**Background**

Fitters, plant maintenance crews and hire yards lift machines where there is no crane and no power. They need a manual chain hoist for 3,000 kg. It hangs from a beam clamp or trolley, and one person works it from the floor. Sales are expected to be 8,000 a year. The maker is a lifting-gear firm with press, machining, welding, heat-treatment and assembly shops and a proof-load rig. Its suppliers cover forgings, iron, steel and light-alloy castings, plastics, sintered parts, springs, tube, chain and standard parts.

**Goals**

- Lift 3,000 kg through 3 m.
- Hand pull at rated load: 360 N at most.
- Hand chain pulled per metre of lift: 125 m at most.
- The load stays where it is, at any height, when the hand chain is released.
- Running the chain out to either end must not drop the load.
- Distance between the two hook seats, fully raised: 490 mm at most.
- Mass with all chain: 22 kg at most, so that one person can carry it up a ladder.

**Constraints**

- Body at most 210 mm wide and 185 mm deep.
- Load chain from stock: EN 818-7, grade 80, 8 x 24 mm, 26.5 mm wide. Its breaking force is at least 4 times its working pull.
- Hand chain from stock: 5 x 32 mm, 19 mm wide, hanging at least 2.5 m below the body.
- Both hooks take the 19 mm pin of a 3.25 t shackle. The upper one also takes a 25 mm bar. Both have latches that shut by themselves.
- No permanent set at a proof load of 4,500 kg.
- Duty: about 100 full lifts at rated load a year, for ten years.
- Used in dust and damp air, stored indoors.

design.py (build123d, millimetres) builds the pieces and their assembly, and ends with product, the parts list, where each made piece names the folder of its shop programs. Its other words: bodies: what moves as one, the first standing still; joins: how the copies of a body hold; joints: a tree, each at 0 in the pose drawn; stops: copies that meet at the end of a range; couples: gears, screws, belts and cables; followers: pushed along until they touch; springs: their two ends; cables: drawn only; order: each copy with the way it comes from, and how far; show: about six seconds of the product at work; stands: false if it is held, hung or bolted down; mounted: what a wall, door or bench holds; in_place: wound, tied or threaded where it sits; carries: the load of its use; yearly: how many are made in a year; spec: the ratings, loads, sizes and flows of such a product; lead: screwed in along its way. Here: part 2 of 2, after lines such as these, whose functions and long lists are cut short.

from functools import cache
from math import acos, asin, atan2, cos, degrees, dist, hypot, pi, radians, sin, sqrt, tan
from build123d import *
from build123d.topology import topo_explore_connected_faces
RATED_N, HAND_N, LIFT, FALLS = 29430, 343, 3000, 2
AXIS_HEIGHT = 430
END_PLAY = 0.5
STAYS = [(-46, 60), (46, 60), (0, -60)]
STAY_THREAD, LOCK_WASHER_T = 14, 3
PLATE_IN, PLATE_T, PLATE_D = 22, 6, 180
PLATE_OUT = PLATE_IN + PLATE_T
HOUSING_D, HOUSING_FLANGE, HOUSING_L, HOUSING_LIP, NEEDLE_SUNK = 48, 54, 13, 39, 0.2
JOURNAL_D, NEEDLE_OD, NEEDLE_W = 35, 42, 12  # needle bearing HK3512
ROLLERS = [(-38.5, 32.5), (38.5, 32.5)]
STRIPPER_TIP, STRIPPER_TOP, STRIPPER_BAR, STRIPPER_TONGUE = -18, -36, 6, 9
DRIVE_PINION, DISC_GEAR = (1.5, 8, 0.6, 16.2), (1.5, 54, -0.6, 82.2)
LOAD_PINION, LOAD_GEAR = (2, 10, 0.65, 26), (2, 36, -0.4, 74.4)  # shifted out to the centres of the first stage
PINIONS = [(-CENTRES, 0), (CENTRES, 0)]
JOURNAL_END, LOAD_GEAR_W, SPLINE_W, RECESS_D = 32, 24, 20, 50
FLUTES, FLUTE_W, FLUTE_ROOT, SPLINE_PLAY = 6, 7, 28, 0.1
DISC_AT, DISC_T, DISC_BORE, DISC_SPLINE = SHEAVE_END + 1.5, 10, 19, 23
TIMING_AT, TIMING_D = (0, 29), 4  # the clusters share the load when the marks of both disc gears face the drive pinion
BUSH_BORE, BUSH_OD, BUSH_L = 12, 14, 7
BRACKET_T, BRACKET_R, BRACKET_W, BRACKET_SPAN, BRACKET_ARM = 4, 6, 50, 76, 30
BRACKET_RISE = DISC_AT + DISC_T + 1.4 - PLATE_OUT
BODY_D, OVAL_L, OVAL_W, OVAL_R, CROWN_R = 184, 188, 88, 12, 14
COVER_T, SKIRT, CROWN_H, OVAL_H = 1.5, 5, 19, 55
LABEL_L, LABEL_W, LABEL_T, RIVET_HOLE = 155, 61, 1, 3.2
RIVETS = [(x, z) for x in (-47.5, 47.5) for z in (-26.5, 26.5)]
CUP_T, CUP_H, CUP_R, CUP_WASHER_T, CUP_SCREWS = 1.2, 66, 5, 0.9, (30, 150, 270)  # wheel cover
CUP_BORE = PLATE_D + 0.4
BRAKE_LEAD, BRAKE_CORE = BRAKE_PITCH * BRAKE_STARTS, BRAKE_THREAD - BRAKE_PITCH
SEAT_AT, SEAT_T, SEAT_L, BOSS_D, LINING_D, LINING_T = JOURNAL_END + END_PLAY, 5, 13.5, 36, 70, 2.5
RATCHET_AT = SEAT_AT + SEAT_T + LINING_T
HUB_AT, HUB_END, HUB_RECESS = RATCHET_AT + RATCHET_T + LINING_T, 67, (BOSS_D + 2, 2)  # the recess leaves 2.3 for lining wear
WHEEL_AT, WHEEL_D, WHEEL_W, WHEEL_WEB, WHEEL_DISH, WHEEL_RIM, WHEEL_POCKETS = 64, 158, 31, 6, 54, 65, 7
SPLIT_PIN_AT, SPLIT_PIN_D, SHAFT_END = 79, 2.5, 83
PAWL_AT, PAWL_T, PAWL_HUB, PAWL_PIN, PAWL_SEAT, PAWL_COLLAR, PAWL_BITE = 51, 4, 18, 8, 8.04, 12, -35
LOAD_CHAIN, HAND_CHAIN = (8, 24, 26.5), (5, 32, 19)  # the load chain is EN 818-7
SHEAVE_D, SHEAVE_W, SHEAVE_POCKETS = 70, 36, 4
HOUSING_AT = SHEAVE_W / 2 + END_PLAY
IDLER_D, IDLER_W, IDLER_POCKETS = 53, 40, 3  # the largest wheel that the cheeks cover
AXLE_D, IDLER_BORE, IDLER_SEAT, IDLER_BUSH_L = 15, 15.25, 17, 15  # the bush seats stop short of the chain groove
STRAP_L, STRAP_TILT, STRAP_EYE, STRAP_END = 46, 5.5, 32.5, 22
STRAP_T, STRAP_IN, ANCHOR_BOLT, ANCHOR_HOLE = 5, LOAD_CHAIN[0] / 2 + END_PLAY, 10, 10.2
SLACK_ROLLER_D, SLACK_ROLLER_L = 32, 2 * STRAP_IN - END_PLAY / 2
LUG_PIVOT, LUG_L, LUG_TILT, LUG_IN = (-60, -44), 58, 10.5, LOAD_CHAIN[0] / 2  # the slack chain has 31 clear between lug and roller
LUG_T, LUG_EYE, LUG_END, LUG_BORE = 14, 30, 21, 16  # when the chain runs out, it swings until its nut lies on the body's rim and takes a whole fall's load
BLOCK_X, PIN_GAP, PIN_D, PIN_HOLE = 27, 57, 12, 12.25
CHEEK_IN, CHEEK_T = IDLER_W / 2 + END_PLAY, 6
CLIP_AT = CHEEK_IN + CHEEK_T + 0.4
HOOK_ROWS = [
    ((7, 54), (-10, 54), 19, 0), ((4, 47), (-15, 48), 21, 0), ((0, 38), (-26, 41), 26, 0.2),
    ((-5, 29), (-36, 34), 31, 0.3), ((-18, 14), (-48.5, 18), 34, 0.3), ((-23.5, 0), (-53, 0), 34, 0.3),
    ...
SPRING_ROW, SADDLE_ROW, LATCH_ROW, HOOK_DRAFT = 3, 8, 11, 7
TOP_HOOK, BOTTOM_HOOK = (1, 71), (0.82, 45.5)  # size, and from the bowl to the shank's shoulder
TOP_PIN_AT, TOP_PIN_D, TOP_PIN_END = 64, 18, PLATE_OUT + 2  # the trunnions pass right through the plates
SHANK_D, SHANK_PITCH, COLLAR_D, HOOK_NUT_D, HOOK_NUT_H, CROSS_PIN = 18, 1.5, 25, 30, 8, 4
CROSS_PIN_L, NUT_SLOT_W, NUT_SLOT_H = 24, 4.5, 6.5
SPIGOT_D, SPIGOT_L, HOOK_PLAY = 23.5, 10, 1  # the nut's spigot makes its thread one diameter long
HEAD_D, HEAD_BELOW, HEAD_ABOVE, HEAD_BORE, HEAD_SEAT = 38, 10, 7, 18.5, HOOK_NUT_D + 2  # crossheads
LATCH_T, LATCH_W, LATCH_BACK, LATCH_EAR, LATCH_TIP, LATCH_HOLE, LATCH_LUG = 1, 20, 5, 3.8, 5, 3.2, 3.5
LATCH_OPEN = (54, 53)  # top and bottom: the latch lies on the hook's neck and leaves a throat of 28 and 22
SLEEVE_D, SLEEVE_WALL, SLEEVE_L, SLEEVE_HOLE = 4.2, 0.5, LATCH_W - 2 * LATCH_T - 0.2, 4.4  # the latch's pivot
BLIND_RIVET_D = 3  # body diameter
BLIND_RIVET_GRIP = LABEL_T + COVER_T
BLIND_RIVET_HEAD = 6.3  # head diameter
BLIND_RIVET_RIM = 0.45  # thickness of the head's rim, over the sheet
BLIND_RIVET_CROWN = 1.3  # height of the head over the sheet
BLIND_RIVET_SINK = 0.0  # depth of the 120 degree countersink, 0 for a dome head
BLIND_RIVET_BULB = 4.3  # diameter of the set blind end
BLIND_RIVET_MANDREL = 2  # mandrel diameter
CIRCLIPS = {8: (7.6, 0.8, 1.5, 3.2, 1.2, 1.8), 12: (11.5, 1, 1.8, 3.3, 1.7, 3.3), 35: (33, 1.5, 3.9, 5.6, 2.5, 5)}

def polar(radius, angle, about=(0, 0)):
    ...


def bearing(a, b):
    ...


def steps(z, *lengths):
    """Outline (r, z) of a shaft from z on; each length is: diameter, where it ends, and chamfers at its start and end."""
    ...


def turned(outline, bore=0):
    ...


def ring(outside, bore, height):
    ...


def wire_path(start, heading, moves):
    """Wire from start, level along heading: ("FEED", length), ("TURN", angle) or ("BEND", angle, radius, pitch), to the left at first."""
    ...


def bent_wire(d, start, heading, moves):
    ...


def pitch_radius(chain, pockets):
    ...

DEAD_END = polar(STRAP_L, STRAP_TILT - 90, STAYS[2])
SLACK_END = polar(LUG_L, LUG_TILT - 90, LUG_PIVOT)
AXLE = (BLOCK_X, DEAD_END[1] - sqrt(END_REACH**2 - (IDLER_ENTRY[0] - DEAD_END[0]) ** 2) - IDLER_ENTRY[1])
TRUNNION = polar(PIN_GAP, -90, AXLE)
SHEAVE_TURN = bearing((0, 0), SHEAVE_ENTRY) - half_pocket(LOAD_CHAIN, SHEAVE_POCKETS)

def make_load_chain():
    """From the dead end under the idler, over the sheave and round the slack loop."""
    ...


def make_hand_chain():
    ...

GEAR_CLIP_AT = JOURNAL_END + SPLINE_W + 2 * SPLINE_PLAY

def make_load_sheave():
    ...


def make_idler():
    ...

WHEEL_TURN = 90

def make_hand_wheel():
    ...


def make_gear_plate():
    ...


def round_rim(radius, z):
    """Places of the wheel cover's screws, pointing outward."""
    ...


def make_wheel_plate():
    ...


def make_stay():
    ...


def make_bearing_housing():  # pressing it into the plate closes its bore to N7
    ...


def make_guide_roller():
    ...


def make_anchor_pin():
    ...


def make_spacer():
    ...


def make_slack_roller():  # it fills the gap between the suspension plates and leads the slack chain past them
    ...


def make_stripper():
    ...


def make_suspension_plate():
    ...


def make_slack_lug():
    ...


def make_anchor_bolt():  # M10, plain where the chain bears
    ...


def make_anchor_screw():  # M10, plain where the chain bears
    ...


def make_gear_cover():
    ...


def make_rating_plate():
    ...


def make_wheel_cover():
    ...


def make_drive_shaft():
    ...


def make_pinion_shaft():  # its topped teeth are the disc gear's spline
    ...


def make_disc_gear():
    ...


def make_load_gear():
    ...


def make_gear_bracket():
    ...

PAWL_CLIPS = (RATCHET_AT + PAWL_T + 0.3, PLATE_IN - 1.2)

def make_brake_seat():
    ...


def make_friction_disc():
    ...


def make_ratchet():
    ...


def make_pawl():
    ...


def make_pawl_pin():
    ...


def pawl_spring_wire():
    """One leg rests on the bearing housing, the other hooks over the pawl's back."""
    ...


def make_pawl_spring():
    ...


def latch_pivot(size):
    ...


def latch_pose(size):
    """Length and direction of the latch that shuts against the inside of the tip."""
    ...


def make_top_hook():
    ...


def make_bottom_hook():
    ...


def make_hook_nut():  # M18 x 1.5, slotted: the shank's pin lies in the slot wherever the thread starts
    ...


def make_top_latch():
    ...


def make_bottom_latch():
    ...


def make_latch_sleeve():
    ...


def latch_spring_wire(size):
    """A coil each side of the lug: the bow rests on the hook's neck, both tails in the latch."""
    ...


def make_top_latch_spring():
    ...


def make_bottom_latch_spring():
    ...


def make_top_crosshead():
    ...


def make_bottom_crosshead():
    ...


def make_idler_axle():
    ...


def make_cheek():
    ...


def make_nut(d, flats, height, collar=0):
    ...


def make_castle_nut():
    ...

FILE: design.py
def make_pan_screw(d, length, head, height):
    with BuildPart() as screw:
        add(turned(steps(-length, (d, 0, 0.4, 0), (head, height))))
        fillet(screw.edges().sort_by(Axis.Z)[-1], height / 2)
        with Locations(Pos(0, 0, height), Location((0, 0, height), (0, 0, 90))):
            Box(d, d / 5, height, mode=Mode.SUBTRACT)
    return screw.part


def make_lock_washer(outside, width, t):
    with BuildPart() as washer:
        add(ring(outside, outside - 2 * width, t))
        with Locations(Location((outside / 2, 0, t / 2), (30, 0, 0))):
            Box(outside / 2, 0.12 * width + 0.1, 4 * t, mode=Mode.SUBTRACT)
    return washer.part


def make_circlip(shaft):
    groove, t, width, lug, hole, gap = CIRCLIPS[shaft]
    inner, across = groove / 2, gap / 2 + hole
    with BuildPart() as clip:
        with BuildSketch() as flat:
            with Locations((0, 0.2 * width)):
                Circle(inner + 0.8 * width)
            with Locations((-across, -0.6 * inner), (across, -0.6 * inner)):
                Rectangle(2 * hole, inner + lug, align=(Align.CENTER, Align.MAX))
            Circle(inner + lug, mode=Mode.INTERSECT)
            Circle(inner, mode=Mode.SUBTRACT)
            Rectangle(gap, inner + 2 * lug, align=(Align.CENTER, Align.MAX), mode=Mode.SUBTRACT)
            fillet(flat.vertices(), 0.15 * width)
            with Locations([(x, -sqrt((inner + lug - hole) ** 2 - across**2)) for x in (-across, across)]):
                Circle(hole / 2, mode=Mode.SUBTRACT)
        extrude(amount=t)
    return clip.part


def make_bush(bore, length, flange=0):
    """A wrapped bush with a wall of 1; a flange lies on z = 0."""
    with BuildPart() as bush:
        add(turned(steps(1 - length, (bore + 2, 0, 0.3, 0), (flange, 1)) if flange else steps(0, (bore + 2, length, 0.3, 0.3)), bore))
        fillet(bush.edges().group_by(Axis.Z)[-1].sort_by(SortBy.RADIUS)[0], 0.9 if flange else 0.3)
        with Locations((0, -bore, 0)):
            Box(0.22, 2 * bore, 3 * length, mode=Mode.SUBTRACT)
    return bush.part


def make_spring_pin():
    with BuildPart() as pin:
        add(turned(steps(-CROSS_PIN_L, (CROSS_PIN, 0, 0.5, 0.5)), CROSS_PIN - 1.6))
        with Locations((0, -CROSS_PIN / 2, -CROSS_PIN_L / 2)):
            Box(0.48, CROSS_PIN, CROSS_PIN_L, mode=Mode.SUBTRACT)
    return pin.part


def make_needle_cup():
    with BuildPart() as cup:
        add(ring(NEEDLE_OD, JOURNAL_D + 1, NEEDLE_W))
        with Locations((0, 0, NEEDLE_W / 2)):
            Cylinder(NEEDLE_OD / 2 - 1, NEEDLE_W - 2, mode=Mode.SUBTRACT)
    return cup.part


def make_needles():  # needles and cage as one ring
    return turned(steps(1.1, (NEEDLE_OD - 2.04, NEEDLE_W - 1.1)), JOURNAL_D)


def make_blind_rivet_body():
    bore, back = BLIND_RIVET_MANDREL / 2, -BLIND_RIVET_GRIP
    with BuildPart() as body:
        with BuildSketch(Plane.XZ):
            with BuildLine():
                Polyline((BLIND_RIVET_HEAD / 2, BLIND_RIVET_RIM), (BLIND_RIVET_HEAD / 2, 0), (BLIND_RIVET_D / 2, -BLIND_RIVET_SINK), (BLIND_RIVET_D / 2, back))
                Spline((BLIND_RIVET_D / 2, back), (BLIND_RIVET_BULB / 2, back - 0.4 * BLIND_RIVET_D), (0.54 * BLIND_RIVET_D, back - BLIND_RIVET_D), tangents=((1, 0), (-0.2, -1)))  # swollen by the mandrel
                Polyline((0.54 * BLIND_RIVET_D, back - BLIND_RIVET_D), (bore, back - BLIND_RIVET_D), (bore, BLIND_RIVET_CROWN))
                ThreePointArc((bore, BLIND_RIVET_CROWN), (0.32 * BLIND_RIVET_HEAD, BLIND_RIVET_RIM + 0.72 * (BLIND_RIVET_CROWN - BLIND_RIVET_RIM)), (BLIND_RIVET_HEAD / 2, BLIND_RIVET_RIM))
            make_face()
        revolve(axis=Axis.Z)
    return body.part


def make_blind_rivet_mandrel():
    top, tail = 0.3 * BLIND_RIVET_CROWN, -BLIND_RIVET_GRIP - BLIND_RIVET_D
    with BuildPart() as mandrel:
        with Locations((0, 0, (top + tail) / 2)):
            Cylinder(BLIND_RIVET_MANDREL / 2, top - tail)  # broken off inside the head
        with Locations((0, 0, tail - 0.2 * BLIND_RIVET_D)):
            Cylinder(0.46 * BLIND_RIVET_D, 0.4 * BLIND_RIVET_D)
        fillet(mandrel.edges().group_by(Axis.Z)[0], 0.25 * BLIND_RIVET_D)
    return mandrel.part


def make_split_pin():
    leg = [("BEND", 70, 1, 0), ("FEED", 14.9), ("BEND", 60, 1, 0)]
    return bent_wire(1.1, (-9.1, -3.1, 0), 70, [("FEED", 2), ("TURN", 180), *leg, ("TURN", 180), ("BEND", 300, 2.15, 0), ("TURN", 180), *leg[::-1], ("FEED", 2)])


# Assembly

def front(place=(0, 0), depth=0, turn=0):
    """A piece with its z toward the gear side."""
    return Location((place[0], -depth, AXIS_HEIGHT + place[1]), (90, 0, turn))


def back(place=(0, 0), depth=0, turn=0):
    """A piece with its z toward the hand wheel side."""
    return front(place, -depth) * Rot(0, 180, turn)


def point(place=(0, 0), depth=0):
    return list(front(place, depth).position)


MIDDLE = (0, 0)
CLUSTERS = [front(p, turn=bearing(p, MIDDLE) - bearing(MIDDLE, TIMING_AT)) for p in PINIONS]
PAWLS = [back((-PAWL_AT, 0)), back((PAWL_AT, 0), turn=180)]
HEADS = [front((0, TOP_PIN_AT)) * Rot(180, 0, 0), front(TRUNNION)]
BOWLS = [head * Pos(0, -HEAD_BELOW - HOOK_PLAY - shoulder) for head, (_, shoulder) in zip(HEADS, (TOP_HOOK, BOTTOM_HOOK))]
PIVOTS = [bowl * Pos(*latch_pivot(size)) for bowl, (size, _) in zip(BOWLS, (TOP_HOOK, BOTTOM_HOOK))]

if __name__ == "__main__":
    stay, housing, cup, needles, roller = make_stay(), make_bearing_housing(), make_needle_cup(), make_needles(), make_guide_roller()
    pinion, disc, bush, rivet, mandrel = make_pinion_shaft(), make_disc_gear(), make_bush(BUSH_BORE, BUSH_L, 20), make_blind_rivet_body(), make_blind_rivet_mandrel()
    lining, pawl, pawl_pin, pawl_spring = make_friction_disc(), make_pawl(), make_pawl_pin(), make_pawl_spring()
    strap, spacer, cheek, hook_nut = make_suspension_plate(), make_spacer(), make_cheek(), make_hook_nut()
    stay_nut, lock_washer, lock_nut, latch_nut = make_nut(14, 21, 12.8), make_lock_washer(24.1, 4.5, LOCK_WASHER_T), make_nut(10, 16, 8.4, 3), make_nut(3, 5.5, 2.4, 1.6)
    cover_screw, cover_washer, latch_screw = make_pan_screw(4, 10, 8, 3.1), make_lock_washer(7.6, 1.5, CUP_WASHER_T), make_pan_screw(3, 25, 5.6, 2.4)
    pin_clip, pawl_clip = make_circlip(PIN_D), make_circlip(PAWL_PIN)
    idler_bush, cross_pin, sleeve = make_bush(AXLE_D, IDLER_BUSH_L), make_spring_pin(), make_latch_sleeve()
    nut_seats = [front(p, PLATE_OUT + BRACKET_T + COVER_T, turn) for p, turn in zip(STAYS, (0, 0, 30))] + [back(p, PLATE_OUT) for p in STAYS]
    assembly = Compound(children=[
        front(MIDDLE, PLATE_IN) * make_gear_plate(),  # Gear plate-1
        front(MIDDLE, -PLATE_OUT) * make_wheel_plate(),  # Wheel plate-1
        *[front(p) * stay for p in STAYS],  # Stay
        *[seat * lock_washer for seat in nut_seats],  # Lock washer
        *[seat * Pos(0, 0, LOCK_WASHER_T) * stay_nut for seat in nut_seats],  # Stay nut
        *[side(MIDDLE, HOUSING_AT) * housing for side in (front, back)],  # Bearing housing
        *[side(MIDDLE, HOUSING_AT + NEEDLE_SUNK) * cup for side in (front, back)],  # Needle cup
        *[side(MIDDLE, HOUSING_AT + NEEDLE_SUNK) * needles for side in (front, back)],  # Needles
        front(turn=SHEAVE_TURN) * make_load_sheave(),  # Load sheave-1
        *[front(p) * roller for p in ROLLERS],  # Guide roller
        front((-PLATE_T / 2, STRIPPER_TOP)) * Rot(0, 90, 0) * make_stripper(),  # Stripper-1
        front(MIDDLE, JOURNAL_END + SPLINE_PLAY) * make_load_gear(),  # Load gear-1
        front(MIDDLE, GEAR_CLIP_AT) * make_circlip(JOURNAL_D),  # Gear circlip-1
        back() * make_drive_shaft(),  # Drive shaft-1
        *[p * pinion for p in CLUSTERS],  # Pinion shaft
        *[p * Pos(0, 0, DISC_AT) * disc for p in CLUSTERS],  # Disc gear
        *[front(p, PLATE_OUT) * bush for p in PINIONS],  # Pinion bush
        *[back(p, -PLATE_OUT - BRACKET_RISE) * bush for p in PINIONS],  # Pinion bush
        front(MIDDLE, PLATE_OUT) * make_gear_bracket(),  # Gear bracket-1
        front(MIDDLE, PLATE_OUT - SKIRT) * make_gear_cover(),  # Gear cover-1
        front(MIDDLE, PLATE_OUT - SKIRT + OVAL_H) * make_rating_plate(),  # Rating plate-1
        *[front(p, PLATE_OUT - SKIRT + OVAL_H + LABEL_T) * rivet for p in RIVETS],  # Blind rivet
        *[front(p, PLATE_OUT - SKIRT + OVAL_H + LABEL_T) * mandrel for p in RIVETS],  # Rivet mandrel
        back(MIDDLE, SEAT_AT) * make_brake_seat(),  # Brake seat-1
        *[back(MIDDLE, depth - LINING_T) * lining for depth in (RATCHET_AT, HUB_AT)],  # Friction disc
        back(MIDDLE, RATCHET_AT, PAWL_BITE) * make_ratchet(),  # Ratchet-1
        *[p * pawl_pin for p in PAWLS],  # Pawl pin
        *[p * Pos(0, 0, PLATE_OUT) * pawl_spring for p in PAWLS],  # Pawl spring
        *[p * Pos(0, 0, RATCHET_AT) * pawl for p in PAWLS],  # Pawl
        *[p * Pos(0, 0, depth) * pawl_clip for depth in PAWL_CLIPS for p in PAWLS],  # Pawl circlip
        back(MIDDLE, WHEEL_AT, WHEEL_TURN) * make_hand_wheel(),  # Hand wheel-1
        back(MIDDLE, HUB_END + END_PLAY) * ring(20, 10.5, 2),  # Stop washer-1
        back(MIDDLE, HUB_END + END_PLAY + 2) * make_castle_nut(),  # Castle nut-1
        back(MIDDLE, SPLIT_PIN_AT, 90) * make_split_pin(),  # Split pin-1
        back(MIDDLE, WHEEL_AT) * make_hand_chain(),  # Hand chain-1
        back(MIDDLE, PLATE_IN - PLATE_T / 2) * make_wheel_cover(),  # Wheel cover-1
        *[back(MIDDLE, PLATE_IN) * p * cover_washer for p in round_rim(CUP_BORE / 2 + CUP_T, PLATE_T / 2)],  # Cover washer
        *[back(MIDDLE, PLATE_IN) * p * cover_screw for p in round_rim(CUP_BORE / 2 + CUP_T + CUP_WASHER_T, PLATE_T / 2)],  # Cover screw
        *[front(STAYS[2], depth, STRAP_TILT) * strap for depth in (STRAP_IN, -STRAP_IN - STRAP_T)],  # Suspension plate
        *[side(STAYS[2], STRAP_IN + STRAP_T + END_PLAY / 2) * spacer for side in (front, back)],  # Spacer
        front(STAYS[2], -SLACK_ROLLER_L / 2) * make_slack_roller(),  # Slack roller-1
        back(DEAD_END, STRAP_IN + STRAP_T) * make_anchor_bolt(),  # Anchor bolt-1
        front(DEAD_END, STRAP_IN + STRAP_T) * lock_nut,  # Lock nut-1
        back(LUG_PIVOT) * make_anchor_pin(),  # Anchor pin-1
        back(LUG_PIVOT, LUG_IN + LUG_T / 2, -LUG_TILT) * make_slack_lug(),  # Slack lug-1
        back(LUG_PIVOT, LUG_IN + LUG_T + END_PLAY) * ring(30, 17, 3),  # Lug washer-1
        front(SLACK_END, LUG_IN) * make_anchor_screw(),  # Anchor screw-1
        back(SLACK_END, LUG_IN + LUG_T) * lock_nut,  # Lock nut-2
        front() * make_load_chain(),  # Load chain-1
        *[side(AXLE, CHEEK_IN) * cheek for side in (front, back)],  # Cheek
        front(AXLE) * make_idler_axle(),  # Idler axle-1
        front(AXLE, turn=180) * make_idler(),  # Idler-1
        *[side(AXLE, IDLER_W / 2 - IDLER_BUSH_L) * idler_bush for side in (front, back)],  # Idler bush
        *[side(p, CLIP_AT, turn) * pin_clip for p, turn in ((AXLE, 190), (TRUNNION, 100)) for side in (front, back)],  # Pin circlip
        HEADS[0] * make_top_crosshead(),  # Top crosshead-1
        HEADS[1] * make_bottom_crosshead(),  # Bottom crosshead-1
        BOWLS[0] * make_top_hook(),  # Top hook-1
        BOWLS[1] * make_bottom_hook(),  # Bottom hook-1
        *[p * Location((0, HEAD_ABOVE, 0), (-90, 0, 0)) * hook_nut for p in HEADS],  # Hook nut
        *[p * Location((CROSS_PIN_L / 2, HEAD_ABOVE + HOOK_NUT_H / 2, 0), (0, 90, 0)) * cross_pin for p in HEADS],  # Spring pin
        PIVOTS[0] * Rot(0, 0, latch_pose(TOP_HOOK[0])[1]) * make_top_latch(),  # Top latch-1
        PIVOTS[1] * Rot(0, 0, latch_pose(BOTTOM_HOOK[0])[1]) * make_bottom_latch(),  # Bottom latch-1
        PIVOTS[0] * make_top_latch_spring(),  # Top latch spring-1
        PIVOTS[1] * make_bottom_latch_spring(),  # Bottom latch spring-1
        *[p * Pos(0, 0, -SLEEVE_L / 2) * sleeve for p in PIVOTS],  # Latch sleeve
        *[p * Rot(flip, 0, 0) * Pos(0, 0, LATCH_W / 2) * latch_screw for p, flip in zip(PIVOTS, (180, 0))],  # Latch screw
        *[p * Rot(flip, 0, 0) * Pos(0, 0, LATCH_W / 2) * latch_nut for p, flip in zip(PIVOTS, (0, 180))],  # Latch nut
    ])


def made(material, finish, *names, **more):
    return {name: {"folder": name.lower().replace(" ", "_"), "material": material, "finish": finish, **more} for name in names}


def bought(name, material, finish, grams, **more):
    return {"bought": name, "material": material, "finish": finish, "grams": grams, **more}


def copies(name, *numbers):
    return [f"{name}-{n}" for n in numbers or (1, 2)]


def put(names, way, travel=100):
    return {"put": [names] if isinstance(names, str) else names, "from": way, "travel": travel}


def hinge(name, on, at, axis=(0, -1, 0), **more):
    return {"name": name, "type": "hinge", "on": on, "moves": name, "at": list(at), "axis": axis, **more}


def spring(copy, fixed, moving, place, wire, end=1):
    path = wire_path(*wire[1:])
    return {"copy": copy, "from": [fixed, list((place * Pos(path @ 0)).position)], "to": [moving, list((place * Pos(path @ end)).position)]}


def hook_steps(end, n, way):
    return {"group": f"{end} hook set", "steps": [
        {"put": [f"{end} hook-1"]}, put(f"{end} latch spring-1", [2, 0, way[2]], 60), put(f"Latch sleeve-{n}", FORE),
        {**put(f"{end} latch-1", [1, 0, way[2]], 60), "turn": {"at": list(PIVOTS[n - 1].position), "axis": [0, way[2], 0], "angle": 25}},
        put(f"Latch screw-{n}", FORE), put(f"Latch nut-{n}", AFT), put(f"{end} crosshead-1", way), put(f"Hook nut-{n}", way), put(f"Spring pin-{n}", RIGHT)]}


FORE, AFT, RIGHT, ABOVE, BELOW = [0, -1, 0], [0, 1, 0], [1, 0, 0], [0, 0, 1], [0, 0, -1]
PAID_OUT = [point(polar(up, 90, AXLE)) for up in (IDLER_D / 2, IDLER_BORE)]
HOOK_PER_DEGREE = 2 * SHEAVE_POCKETS * LOAD_CHAIN[1] / FALLS / 360
RATIO = DISC_GEAR[1] / DRIVE_PINION[1] * LOAD_GEAR[1] / LOAD_PINION[1]
RELEASE = 360 * END_PLAY / BRAKE_LEAD
SADDLE = list((BOWLS[1] * Pos(Vector(HOOK_ROWS[SADDLE_ROW][0]) * BOTTOM_HOOK[0])).position)
RED, BLACK = "#e81c1c paint", "black paint"
product = {
    "name": "Hand chain hoist, 3 t",
    "yearly": 8000,
    "pieces": {
        **made("steel DC01", RED, "Gear cover", "Wheel cover"),
        **made("steel DC01", "zinc steel", "Top latch", "Bottom latch"),
        **made("structural steel S355", RED, "Gear plate", "Wheel plate"),
        **made("mild steel S235", "blackened steel", "Spacer", "Slack roller"),
        **made("aluminium 1050-H14", BLACK, "Rating plate"),
        **made("case-hardening steel 20MnCr5", "steel", "Load sheave", "Load gear", "Disc gear", "Pinion shaft", "Drive shaft"),
        **made("alloy steel 42CrMo4", BLACK, "Top hook", "Bottom hook"),
        **made("alloy steel 42CrMo4", "blackened steel", "Stay", "Top crosshead", "Bottom crosshead", "Hook nut", "Idler", "Idler axle", "Anchor pin", "Slack lug", "Anchor screw"),
        **made("alloy steel 42CrMo4", "zinc steel", "Anchor bolt"),
        **made("steel C45", BLACK, "Cheek"),
        **made("steel C45", "blackened steel", "Gear bracket", "Suspension plate", "Guide roller", "Stripper", "Pawl pin", "Pawl", "Ratchet", "Brake seat", "Bearing housing"),
        **made("stainless steel 304", "steel", "Latch sleeve"),
        **made("cast iron", BLACK, "Hand wheel"),
        **made("bakelite", "brown plastic", "Friction disc"),  # fibre-filled phenolic brake lining, friction 0.35 or more
        **made("spring steel", "blackened steel", "Pawl spring", "Top latch spring", "Bottom latch spring", flexible=True),
        "Load chain": bought("load chain EN 818-7 grade 80, 8 x 24, 275 links", "alloy steel", "blackened steel", 770),  # the mass of the links drawn; the 3 m lift takes 6.6 m, 9.2 kg
        "Hand chain": bought("calibrated hand chain 5 x 32, endless, 188 links, zinc-plated", "mild steel", "zinc steel", 500),  # the mass of the links drawn; the whole loop is 6 m, 2.8 kg
        "Needle cup": bought("drawn cup needle bearing HK3512, 35 x 42 x 12", "case-hardened sheet steel", "bright steel", 15),
        "Needles": bought("drawn cup needle bearing HK3512, 35 x 42 x 12", "bearing steel 100Cr6", "bright steel", 12),
        "Pinion bush": bought("flanged composite bush 12 x 14 x 7, flange 20", "mild steel strip with sintered bronze and PTFE lining", "tin-plated steel", 3.4),
        "Idler bush": bought("wrapped composite bush 15 x 17 x 15", "mild steel strip with sintered bronze and PTFE lining", "tin-plated steel", 5.7),
        "Gear circlip": bought("shaft circlip DIN 471 35 x 1.5, groove 33 x 1.6", "spring steel", "blackened spring steel", 4, flexible=True),
        "Pin circlip": bought("shaft circlip DIN 471 12 x 1, groove 11.5 x 1.1", "spring steel", "blackened spring steel", 0.5, flexible=True),
        "Pawl circlip": bought("shaft circlip DIN 471 8 x 0.8, groove 7.6 x 0.9", "spring steel", "blackened spring steel", 0.2, flexible=True),
        "Lock washer": bought("spring lock washer M14, DIN 127 B, 14.2 x 24.1 x 3", "spring steel", "blackened steel", 6),
        "Cover washer": bought("spring lock washer M4, DIN 127 B, 4.1 x 7.6 x 0.9", "spring steel", "zinc steel", 0.19),
        "Spring pin": bought("slotted spring pin ISO 8752 4 x 24, heavy duty, 11.24 kN", "spring steel", "oiled spring steel", 1.4),
        "Split pin": bought("opened split pin ISO1234 2.5 x 25, zinc-plated steel", "mild steel", "zinc steel", 0.5, set=True),
        "Blind rivet": bought("blind rivet 3 x 6, dome, aluminium, grip 1.5 to 3.5", "aluminium AlMg3.5", "aluminium", 0.13, set=True),
        "Rivet mandrel": bought("blind rivet 3 x 6, dome, aluminium, grip 1.5 to 3.5", "mild steel", "zinc steel", 0.17),
        "Castle nut": bought("castle nut DIN 935 M10", "steel", "zinc steel", 14, threads=[{"male": False, "d": 10, "pitch": 1.5, "from": [0, 0, 0], "to": [0, 0, 8]}]),
        "Stay nut": {"bought": "ISO4032 M14", "finish": "blackened steel"},
        "Lock nut": {"bought": "ISO7040 M10"},
        "Lug washer": {"bought": "ISO7089 M16", "finish": "blackened steel"},
        "Stop washer": {"bought": "ISO7089 M10"},
        "Cover screw": {"bought": "ISO7045 M4x10"},
        "Latch screw": {"bought": "ISO7045 M3x25"},
        "Latch nut": {"bought": "ISO10511 M3"},
    },
    "stands": False,
    "mounted": ["Top hook-1"],  # it hangs by this hook, and the frame swings and swivels under it
    "bodies": {
        "frame": ["Gear plate-1"],
        "slack roller": ["Slack roller-1"],
        "shaft": ["Drive shaft-1", "Brake seat-1", *copies("Friction disc"), "Stop washer-1", "Castle nut-1", "Split pin-1"],  # the friction discs float on the seat's boss
        "wheel": ["Hand wheel-1"],
        "ratchet": ["Ratchet-1"],
        **{f"pawl {n}": [f"Pawl-{n}"] for n in (1, 2)},
        **{f"cluster {n}": [f"Pinion shaft-{n}", f"Disc gear-{n}"] for n in (1, 2)},
        **{f"roller {n}": [f"Guide roller-{n}"] for n in (1, 2)},
        "sheave": ["Load sheave-1", "Load gear-1", "Gear circlip-1", *copies("Needles")],  # the needles roll between journal and cup
        "block": [*copies("Cheek"), "Idler axle-1", *copies("Pin circlip")],
        "idler": ["Idler-1", *copies("Idler bush")],
        "top head": ["Top crosshead-1"],
        "bottom head": ["Bottom crosshead-1", *copies("Pin circlip", 3, 4)],
        "top hook": ["Top hook-1", "Hook nut-1", "Spring pin-1", "Top latch spring-1"],
        "bottom hook": ["Bottom hook-1", "Hook nut-2", "Spring pin-2", "Bottom latch spring-1"],
        "top latch": ["Top latch-1", "Latch sleeve-1", "Latch screw-1", "Latch nut-1"],
        "bottom latch": ["Bottom latch-1", "Latch sleeve-2", "Latch screw-2", "Latch nut-2"],
    },
    "joins": [  # bought bushes, cups and spring pins are drawn at their fitted size, without their oversize
        *[[f"Needle cup-{n}", f"Bearing housing-{n}", "press"] for n in (1, 2)],
        ["Spring pin-1", "Top hook-1", "press"], ["Spring pin-2", "Bottom hook-1", "press"],
        *[[f"{inner}-{n}", f"{outer}-1", "press"] for n in (1, 2) for inner, outer in (("Pinion bush", "Gear plate"), ("Pawl pin", "Wheel plate"), ("Idler bush", "Idler"))],
        *[[bush, "Gear bracket-1", "press"] for bush in copies("Pinion bush", 3, 4)],
        ["Bearing housing-1", "Gear plate-1", "press"], ["Bearing housing-2", "Wheel plate-1", "press"],
        ["Split pin-1", "Castle nut-1", "stake"],
    ],
    "joints": [
        hinge("shaft", "frame", point()),
        {"name": "release", "type": "screw", "on": "shaft", "moves": "wheel", "at": point(), "axis": AFT, "pitch": BRAKE_LEAD, "range": [0, RELEASE]},
        hinge("ratchet", "shaft", point(MIDDLE, -RATCHET_AT), holds_by=["Friction disc-1", "Ratchet-1"]),  # the load screws the wheel onto the linings; they slip only in lowering
        *[hinge(f"pawl {n}", "frame", (p * Pos(0, 0, RATCHET_AT)).position, AFT, range=[0, 12]) for n, p in enumerate(PAWLS, 1)],  # the teeth lift it 8; no stop ends the range
        *[hinge(f"cluster {n}", "frame", point(p, DISC_AT)) for n, p in enumerate(PINIONS, 1)],
        hinge("sheave", "frame", point()),
        *[hinge(f"roller {n}", "frame", point(p)) for n, p in enumerate(ROLLERS, 1)],
        hinge("slack roller", "frame", point(STAYS[2])),
        {"name": "lift", "type": "cord", "on": "frame", "moves": "block", "at": PAID_OUT[0], "axis": BELOW, "range": [0, LIFT]},  # two falls of chain, whose slack anchor ends the range
        hinge("idler", "block", point(AXLE)),
        hinge("top head", "frame", HEADS[0].position, range=[-60, 48], holds_by="load"),
        hinge("bottom head", "block", HEADS[1].position, range=[-80, 92], holds_by="load"),
        hinge("top hook", "top head", HEADS[0].position, ABOVE),
        hinge("bottom hook", "bottom head", HEADS[1].position, ABOVE),
        hinge("top latch", "top hook", PIVOTS[0].position, FORE, range=[0, LATCH_OPEN[0]]),
        hinge("bottom latch", "bottom hook", PIVOTS[1].position, AFT, range=[0, LATCH_OPEN[1]]),
    ],
    "stops": [{"joint": "release", "at": 0, "between": ["Hand wheel-1", "Friction disc-2"]}, {"joint": "release", "at": RELEASE, "between": ["Hand wheel-1", "Stop washer-1"]},
              *[{"joint": f"{end.lower()} latch", "at": at, "between": [f"{end} latch-1", f"{end} hook-1"]} for end, wide in zip(("Top", "Bottom"), LATCH_OPEN) for at in (0, wide)]],
    "couples": [
        *[{"follows": f"cluster {n}", "drive": "shaft", "ratio": -DRIVE_PINION[1] / DISC_GEAR[1], "between": [f"Disc gear-{n}", "Drive shaft-1"]} for n in (1, 2)],
        *[{"follows": "sheave", "drive": f"cluster {n}", "ratio": -LOAD_PINION[1] / LOAD_GEAR[1], "between": ["Load gear-1", f"Pinion shaft-{n}"]} for n in (1, 2)],
        {"follows": "lift", "drive": "sheave", "ratio": -HOOK_PER_DEGREE, "drum": "Load sheave-1"},
        {"follows": "idler", "drive": "sheave", "ratio": SHEAVE_POCKETS / IDLER_POCKETS / FALLS, "between": ["Idler-1", "Load sheave-1"], "belt": "Load chain-1"},
    ],
    "followers": [{"joint": f"pawl {n}", "between": [f"Pawl-{n}", "Ratchet-1"], "toward": -1} for n in (1, 2)],
    "springs": [
        *[spring(f"Pawl spring-{n}", "frame", f"pawl {n}", p * Pos(0, 0, PLATE_OUT), pawl_spring_wire()) for n, p in enumerate(PAWLS, 1)],
        spring("Top latch spring-1", "top latch", "top hook", PIVOTS[0], latch_spring_wire(TOP_HOOK[0]), 0.5),
        spring("Bottom latch spring-1", "bottom latch", "bottom hook", PIVOTS[1], latch_spring_wire(BOTTOM_HOOK[0]), 0.5),
    ],
    "cables": [{"d": LOAD_CHAIN[0], "finish": "blackened steel", "through": [["frame", PAID_OUT[0], BELOW], ["block", PAID_OUT[1], BELOW]]}],
    "order": [
        hook_steps("Top", 1, BELOW), hook_steps("Bottom", 2, ABOVE),
        {"put": ["Gear plate-1"]}, put("Bearing housing-1", AFT), put(["Needle cup-1", "Needles-1"], AFT), put(copies("Pinion bush"), FORE),
        put(copies("Stay", 1, 2, 3), AFT), put(["Load sheave-1", "Stripper-1"], AFT), put(copies("Guide roller"), AFT), put("@Top hook set", AFT),
        *[put(name, AFT) for name in ("Spacer-1", "Suspension plate-1", "Slack roller-1", "Suspension plate-2", "Spacer-2")],
        put("Anchor pin-1", AFT), put("Slack lug-1", AFT), put("Lug washer-1", AFT),
        {"group": "wheel side", "steps": [{"put": ["Wheel plate-1"]}, put("Bearing housing-2", FORE), put(["Needle cup-2", "Needles-2"], FORE),
                                          put(copies("Pawl pin"), AFT), put(copies("Pawl circlip", 3, 4), FORE)]},
        put("@wheel side", AFT), put(copies("Lock washer", 4, 5, 6), AFT), put(copies("Stay nut", 4, 5, 6), AFT),
        put("Load gear-1", FORE), put("Gear circlip-1", FORE), put("Drive shaft-1", FORE, 150), put(copies("Pinion shaft"), FORE), put(copies("Disc gear"), FORE),
        {"group": "bracket", "steps": [{"put": ["Gear bracket-1"]}, put(copies("Pinion bush", 3, 4), AFT)]}, put("@bracket", FORE),
        {"group": "lid", "steps": [{"put": ["Gear cover-1"]}, put("Rating plate-1", FORE),
                                   put([*copies("Blind rivet", 1, 2, 3, 4), *copies("Rivet mandrel", 1, 2, 3, 4)], FORE)]}, put("@lid", FORE),
        put(copies("Lock washer", 1, 2, 3), FORE), put(copies("Stay nut", 1, 2, 3), FORE),
        put(copies("Pawl spring"), AFT),
        *[put(name, AFT) for name in ("Brake seat-1", "Friction disc-1", "Ratchet-1", "Friction disc-2", copies("Pawl"), copies("Pawl circlip"))],
        {**put("Hand wheel-1", AFT, 2 * BRAKE_LEAD), "lead": BRAKE_LEAD, "at": point()}, put("Stop washer-1", AFT), put("Castle nut-1", AFT),
        put("Split pin-1", ABOVE, 30),
        {"put": ["Hand chain-1"], "in_place": "wound"}, put("Wheel cover-1", AFT),  # the chain is only laid in the pockets
        *[put(f"Cover {part}-{n}", list((back() * p).z_axis.direction), 15) for part in ("washer", "screw") for n, p in enumerate(round_rim(1, 0), 1)],
        {"group": "pulley", "steps": [{"put": ["Idler-1"]}, put("Idler bush-1", FORE), put("Idler bush-2", AFT), put("Idler axle-1", FORE),
                                      put("Cheek-2", AFT), put("@Bottom hook set", FORE), put("Cheek-1", FORE),
                                      put(copies("Pin circlip", 1, 3), FORE), put(copies("Pin circlip", 2, 4), AFT)]}, put("@pulley", BELOW),
        {"put": ["Load chain-1"], "in_place": "threaded"}, put("Anchor bolt-1", AFT, 40), put("Lock nut-1", FORE), put("Anchor screw-1", FORE), put("Lock nut-2", AFT, 30),
    ],
    "carries": [{"on": ["Bottom hook-1"], "newtons": RATED_N, "at": SADDLE}],
    "spec": {"size": [OVAL_L, 166, None],
             "work": [{"drive": "shaft", "by": "arm", "out": "lift", "travel": round(360 * HOOK_PER_DEGREE / RATIO, 2), "newtons": RATED_N}],  # one turn; the arms pull the hand chain, whose wheel drives the shaft through the brake
             "mates": [["Top hook-1", "hook bowl 47"], ["Bottom hook-1", "hook bowl 39"], ["Load sheave-1", "pockets for EN 818-7 8 x 24"]],
             "loads": [{"on": "Bottom hook-1", "newtons": RATED_N, "way": BELOW, "at": SADDLE},
                       {"joint": "shaft", "newton_metres": round(HAND_N * pitch_radius(HAND_CHAIN, WHEEL_POCKETS) / 1000)}]},
    "show": [{"move": {"release": 1, "shaft": -3960, "ratchet": 3960}, "seconds": 2.2}, {"move": {"release": 0, "bottom latch": 50}, "seconds": 0.6},
             {"move": {"bottom latch": 0}, "seconds": 0.4}, {"move": {"shaft": 0}, "seconds": 3}],
}
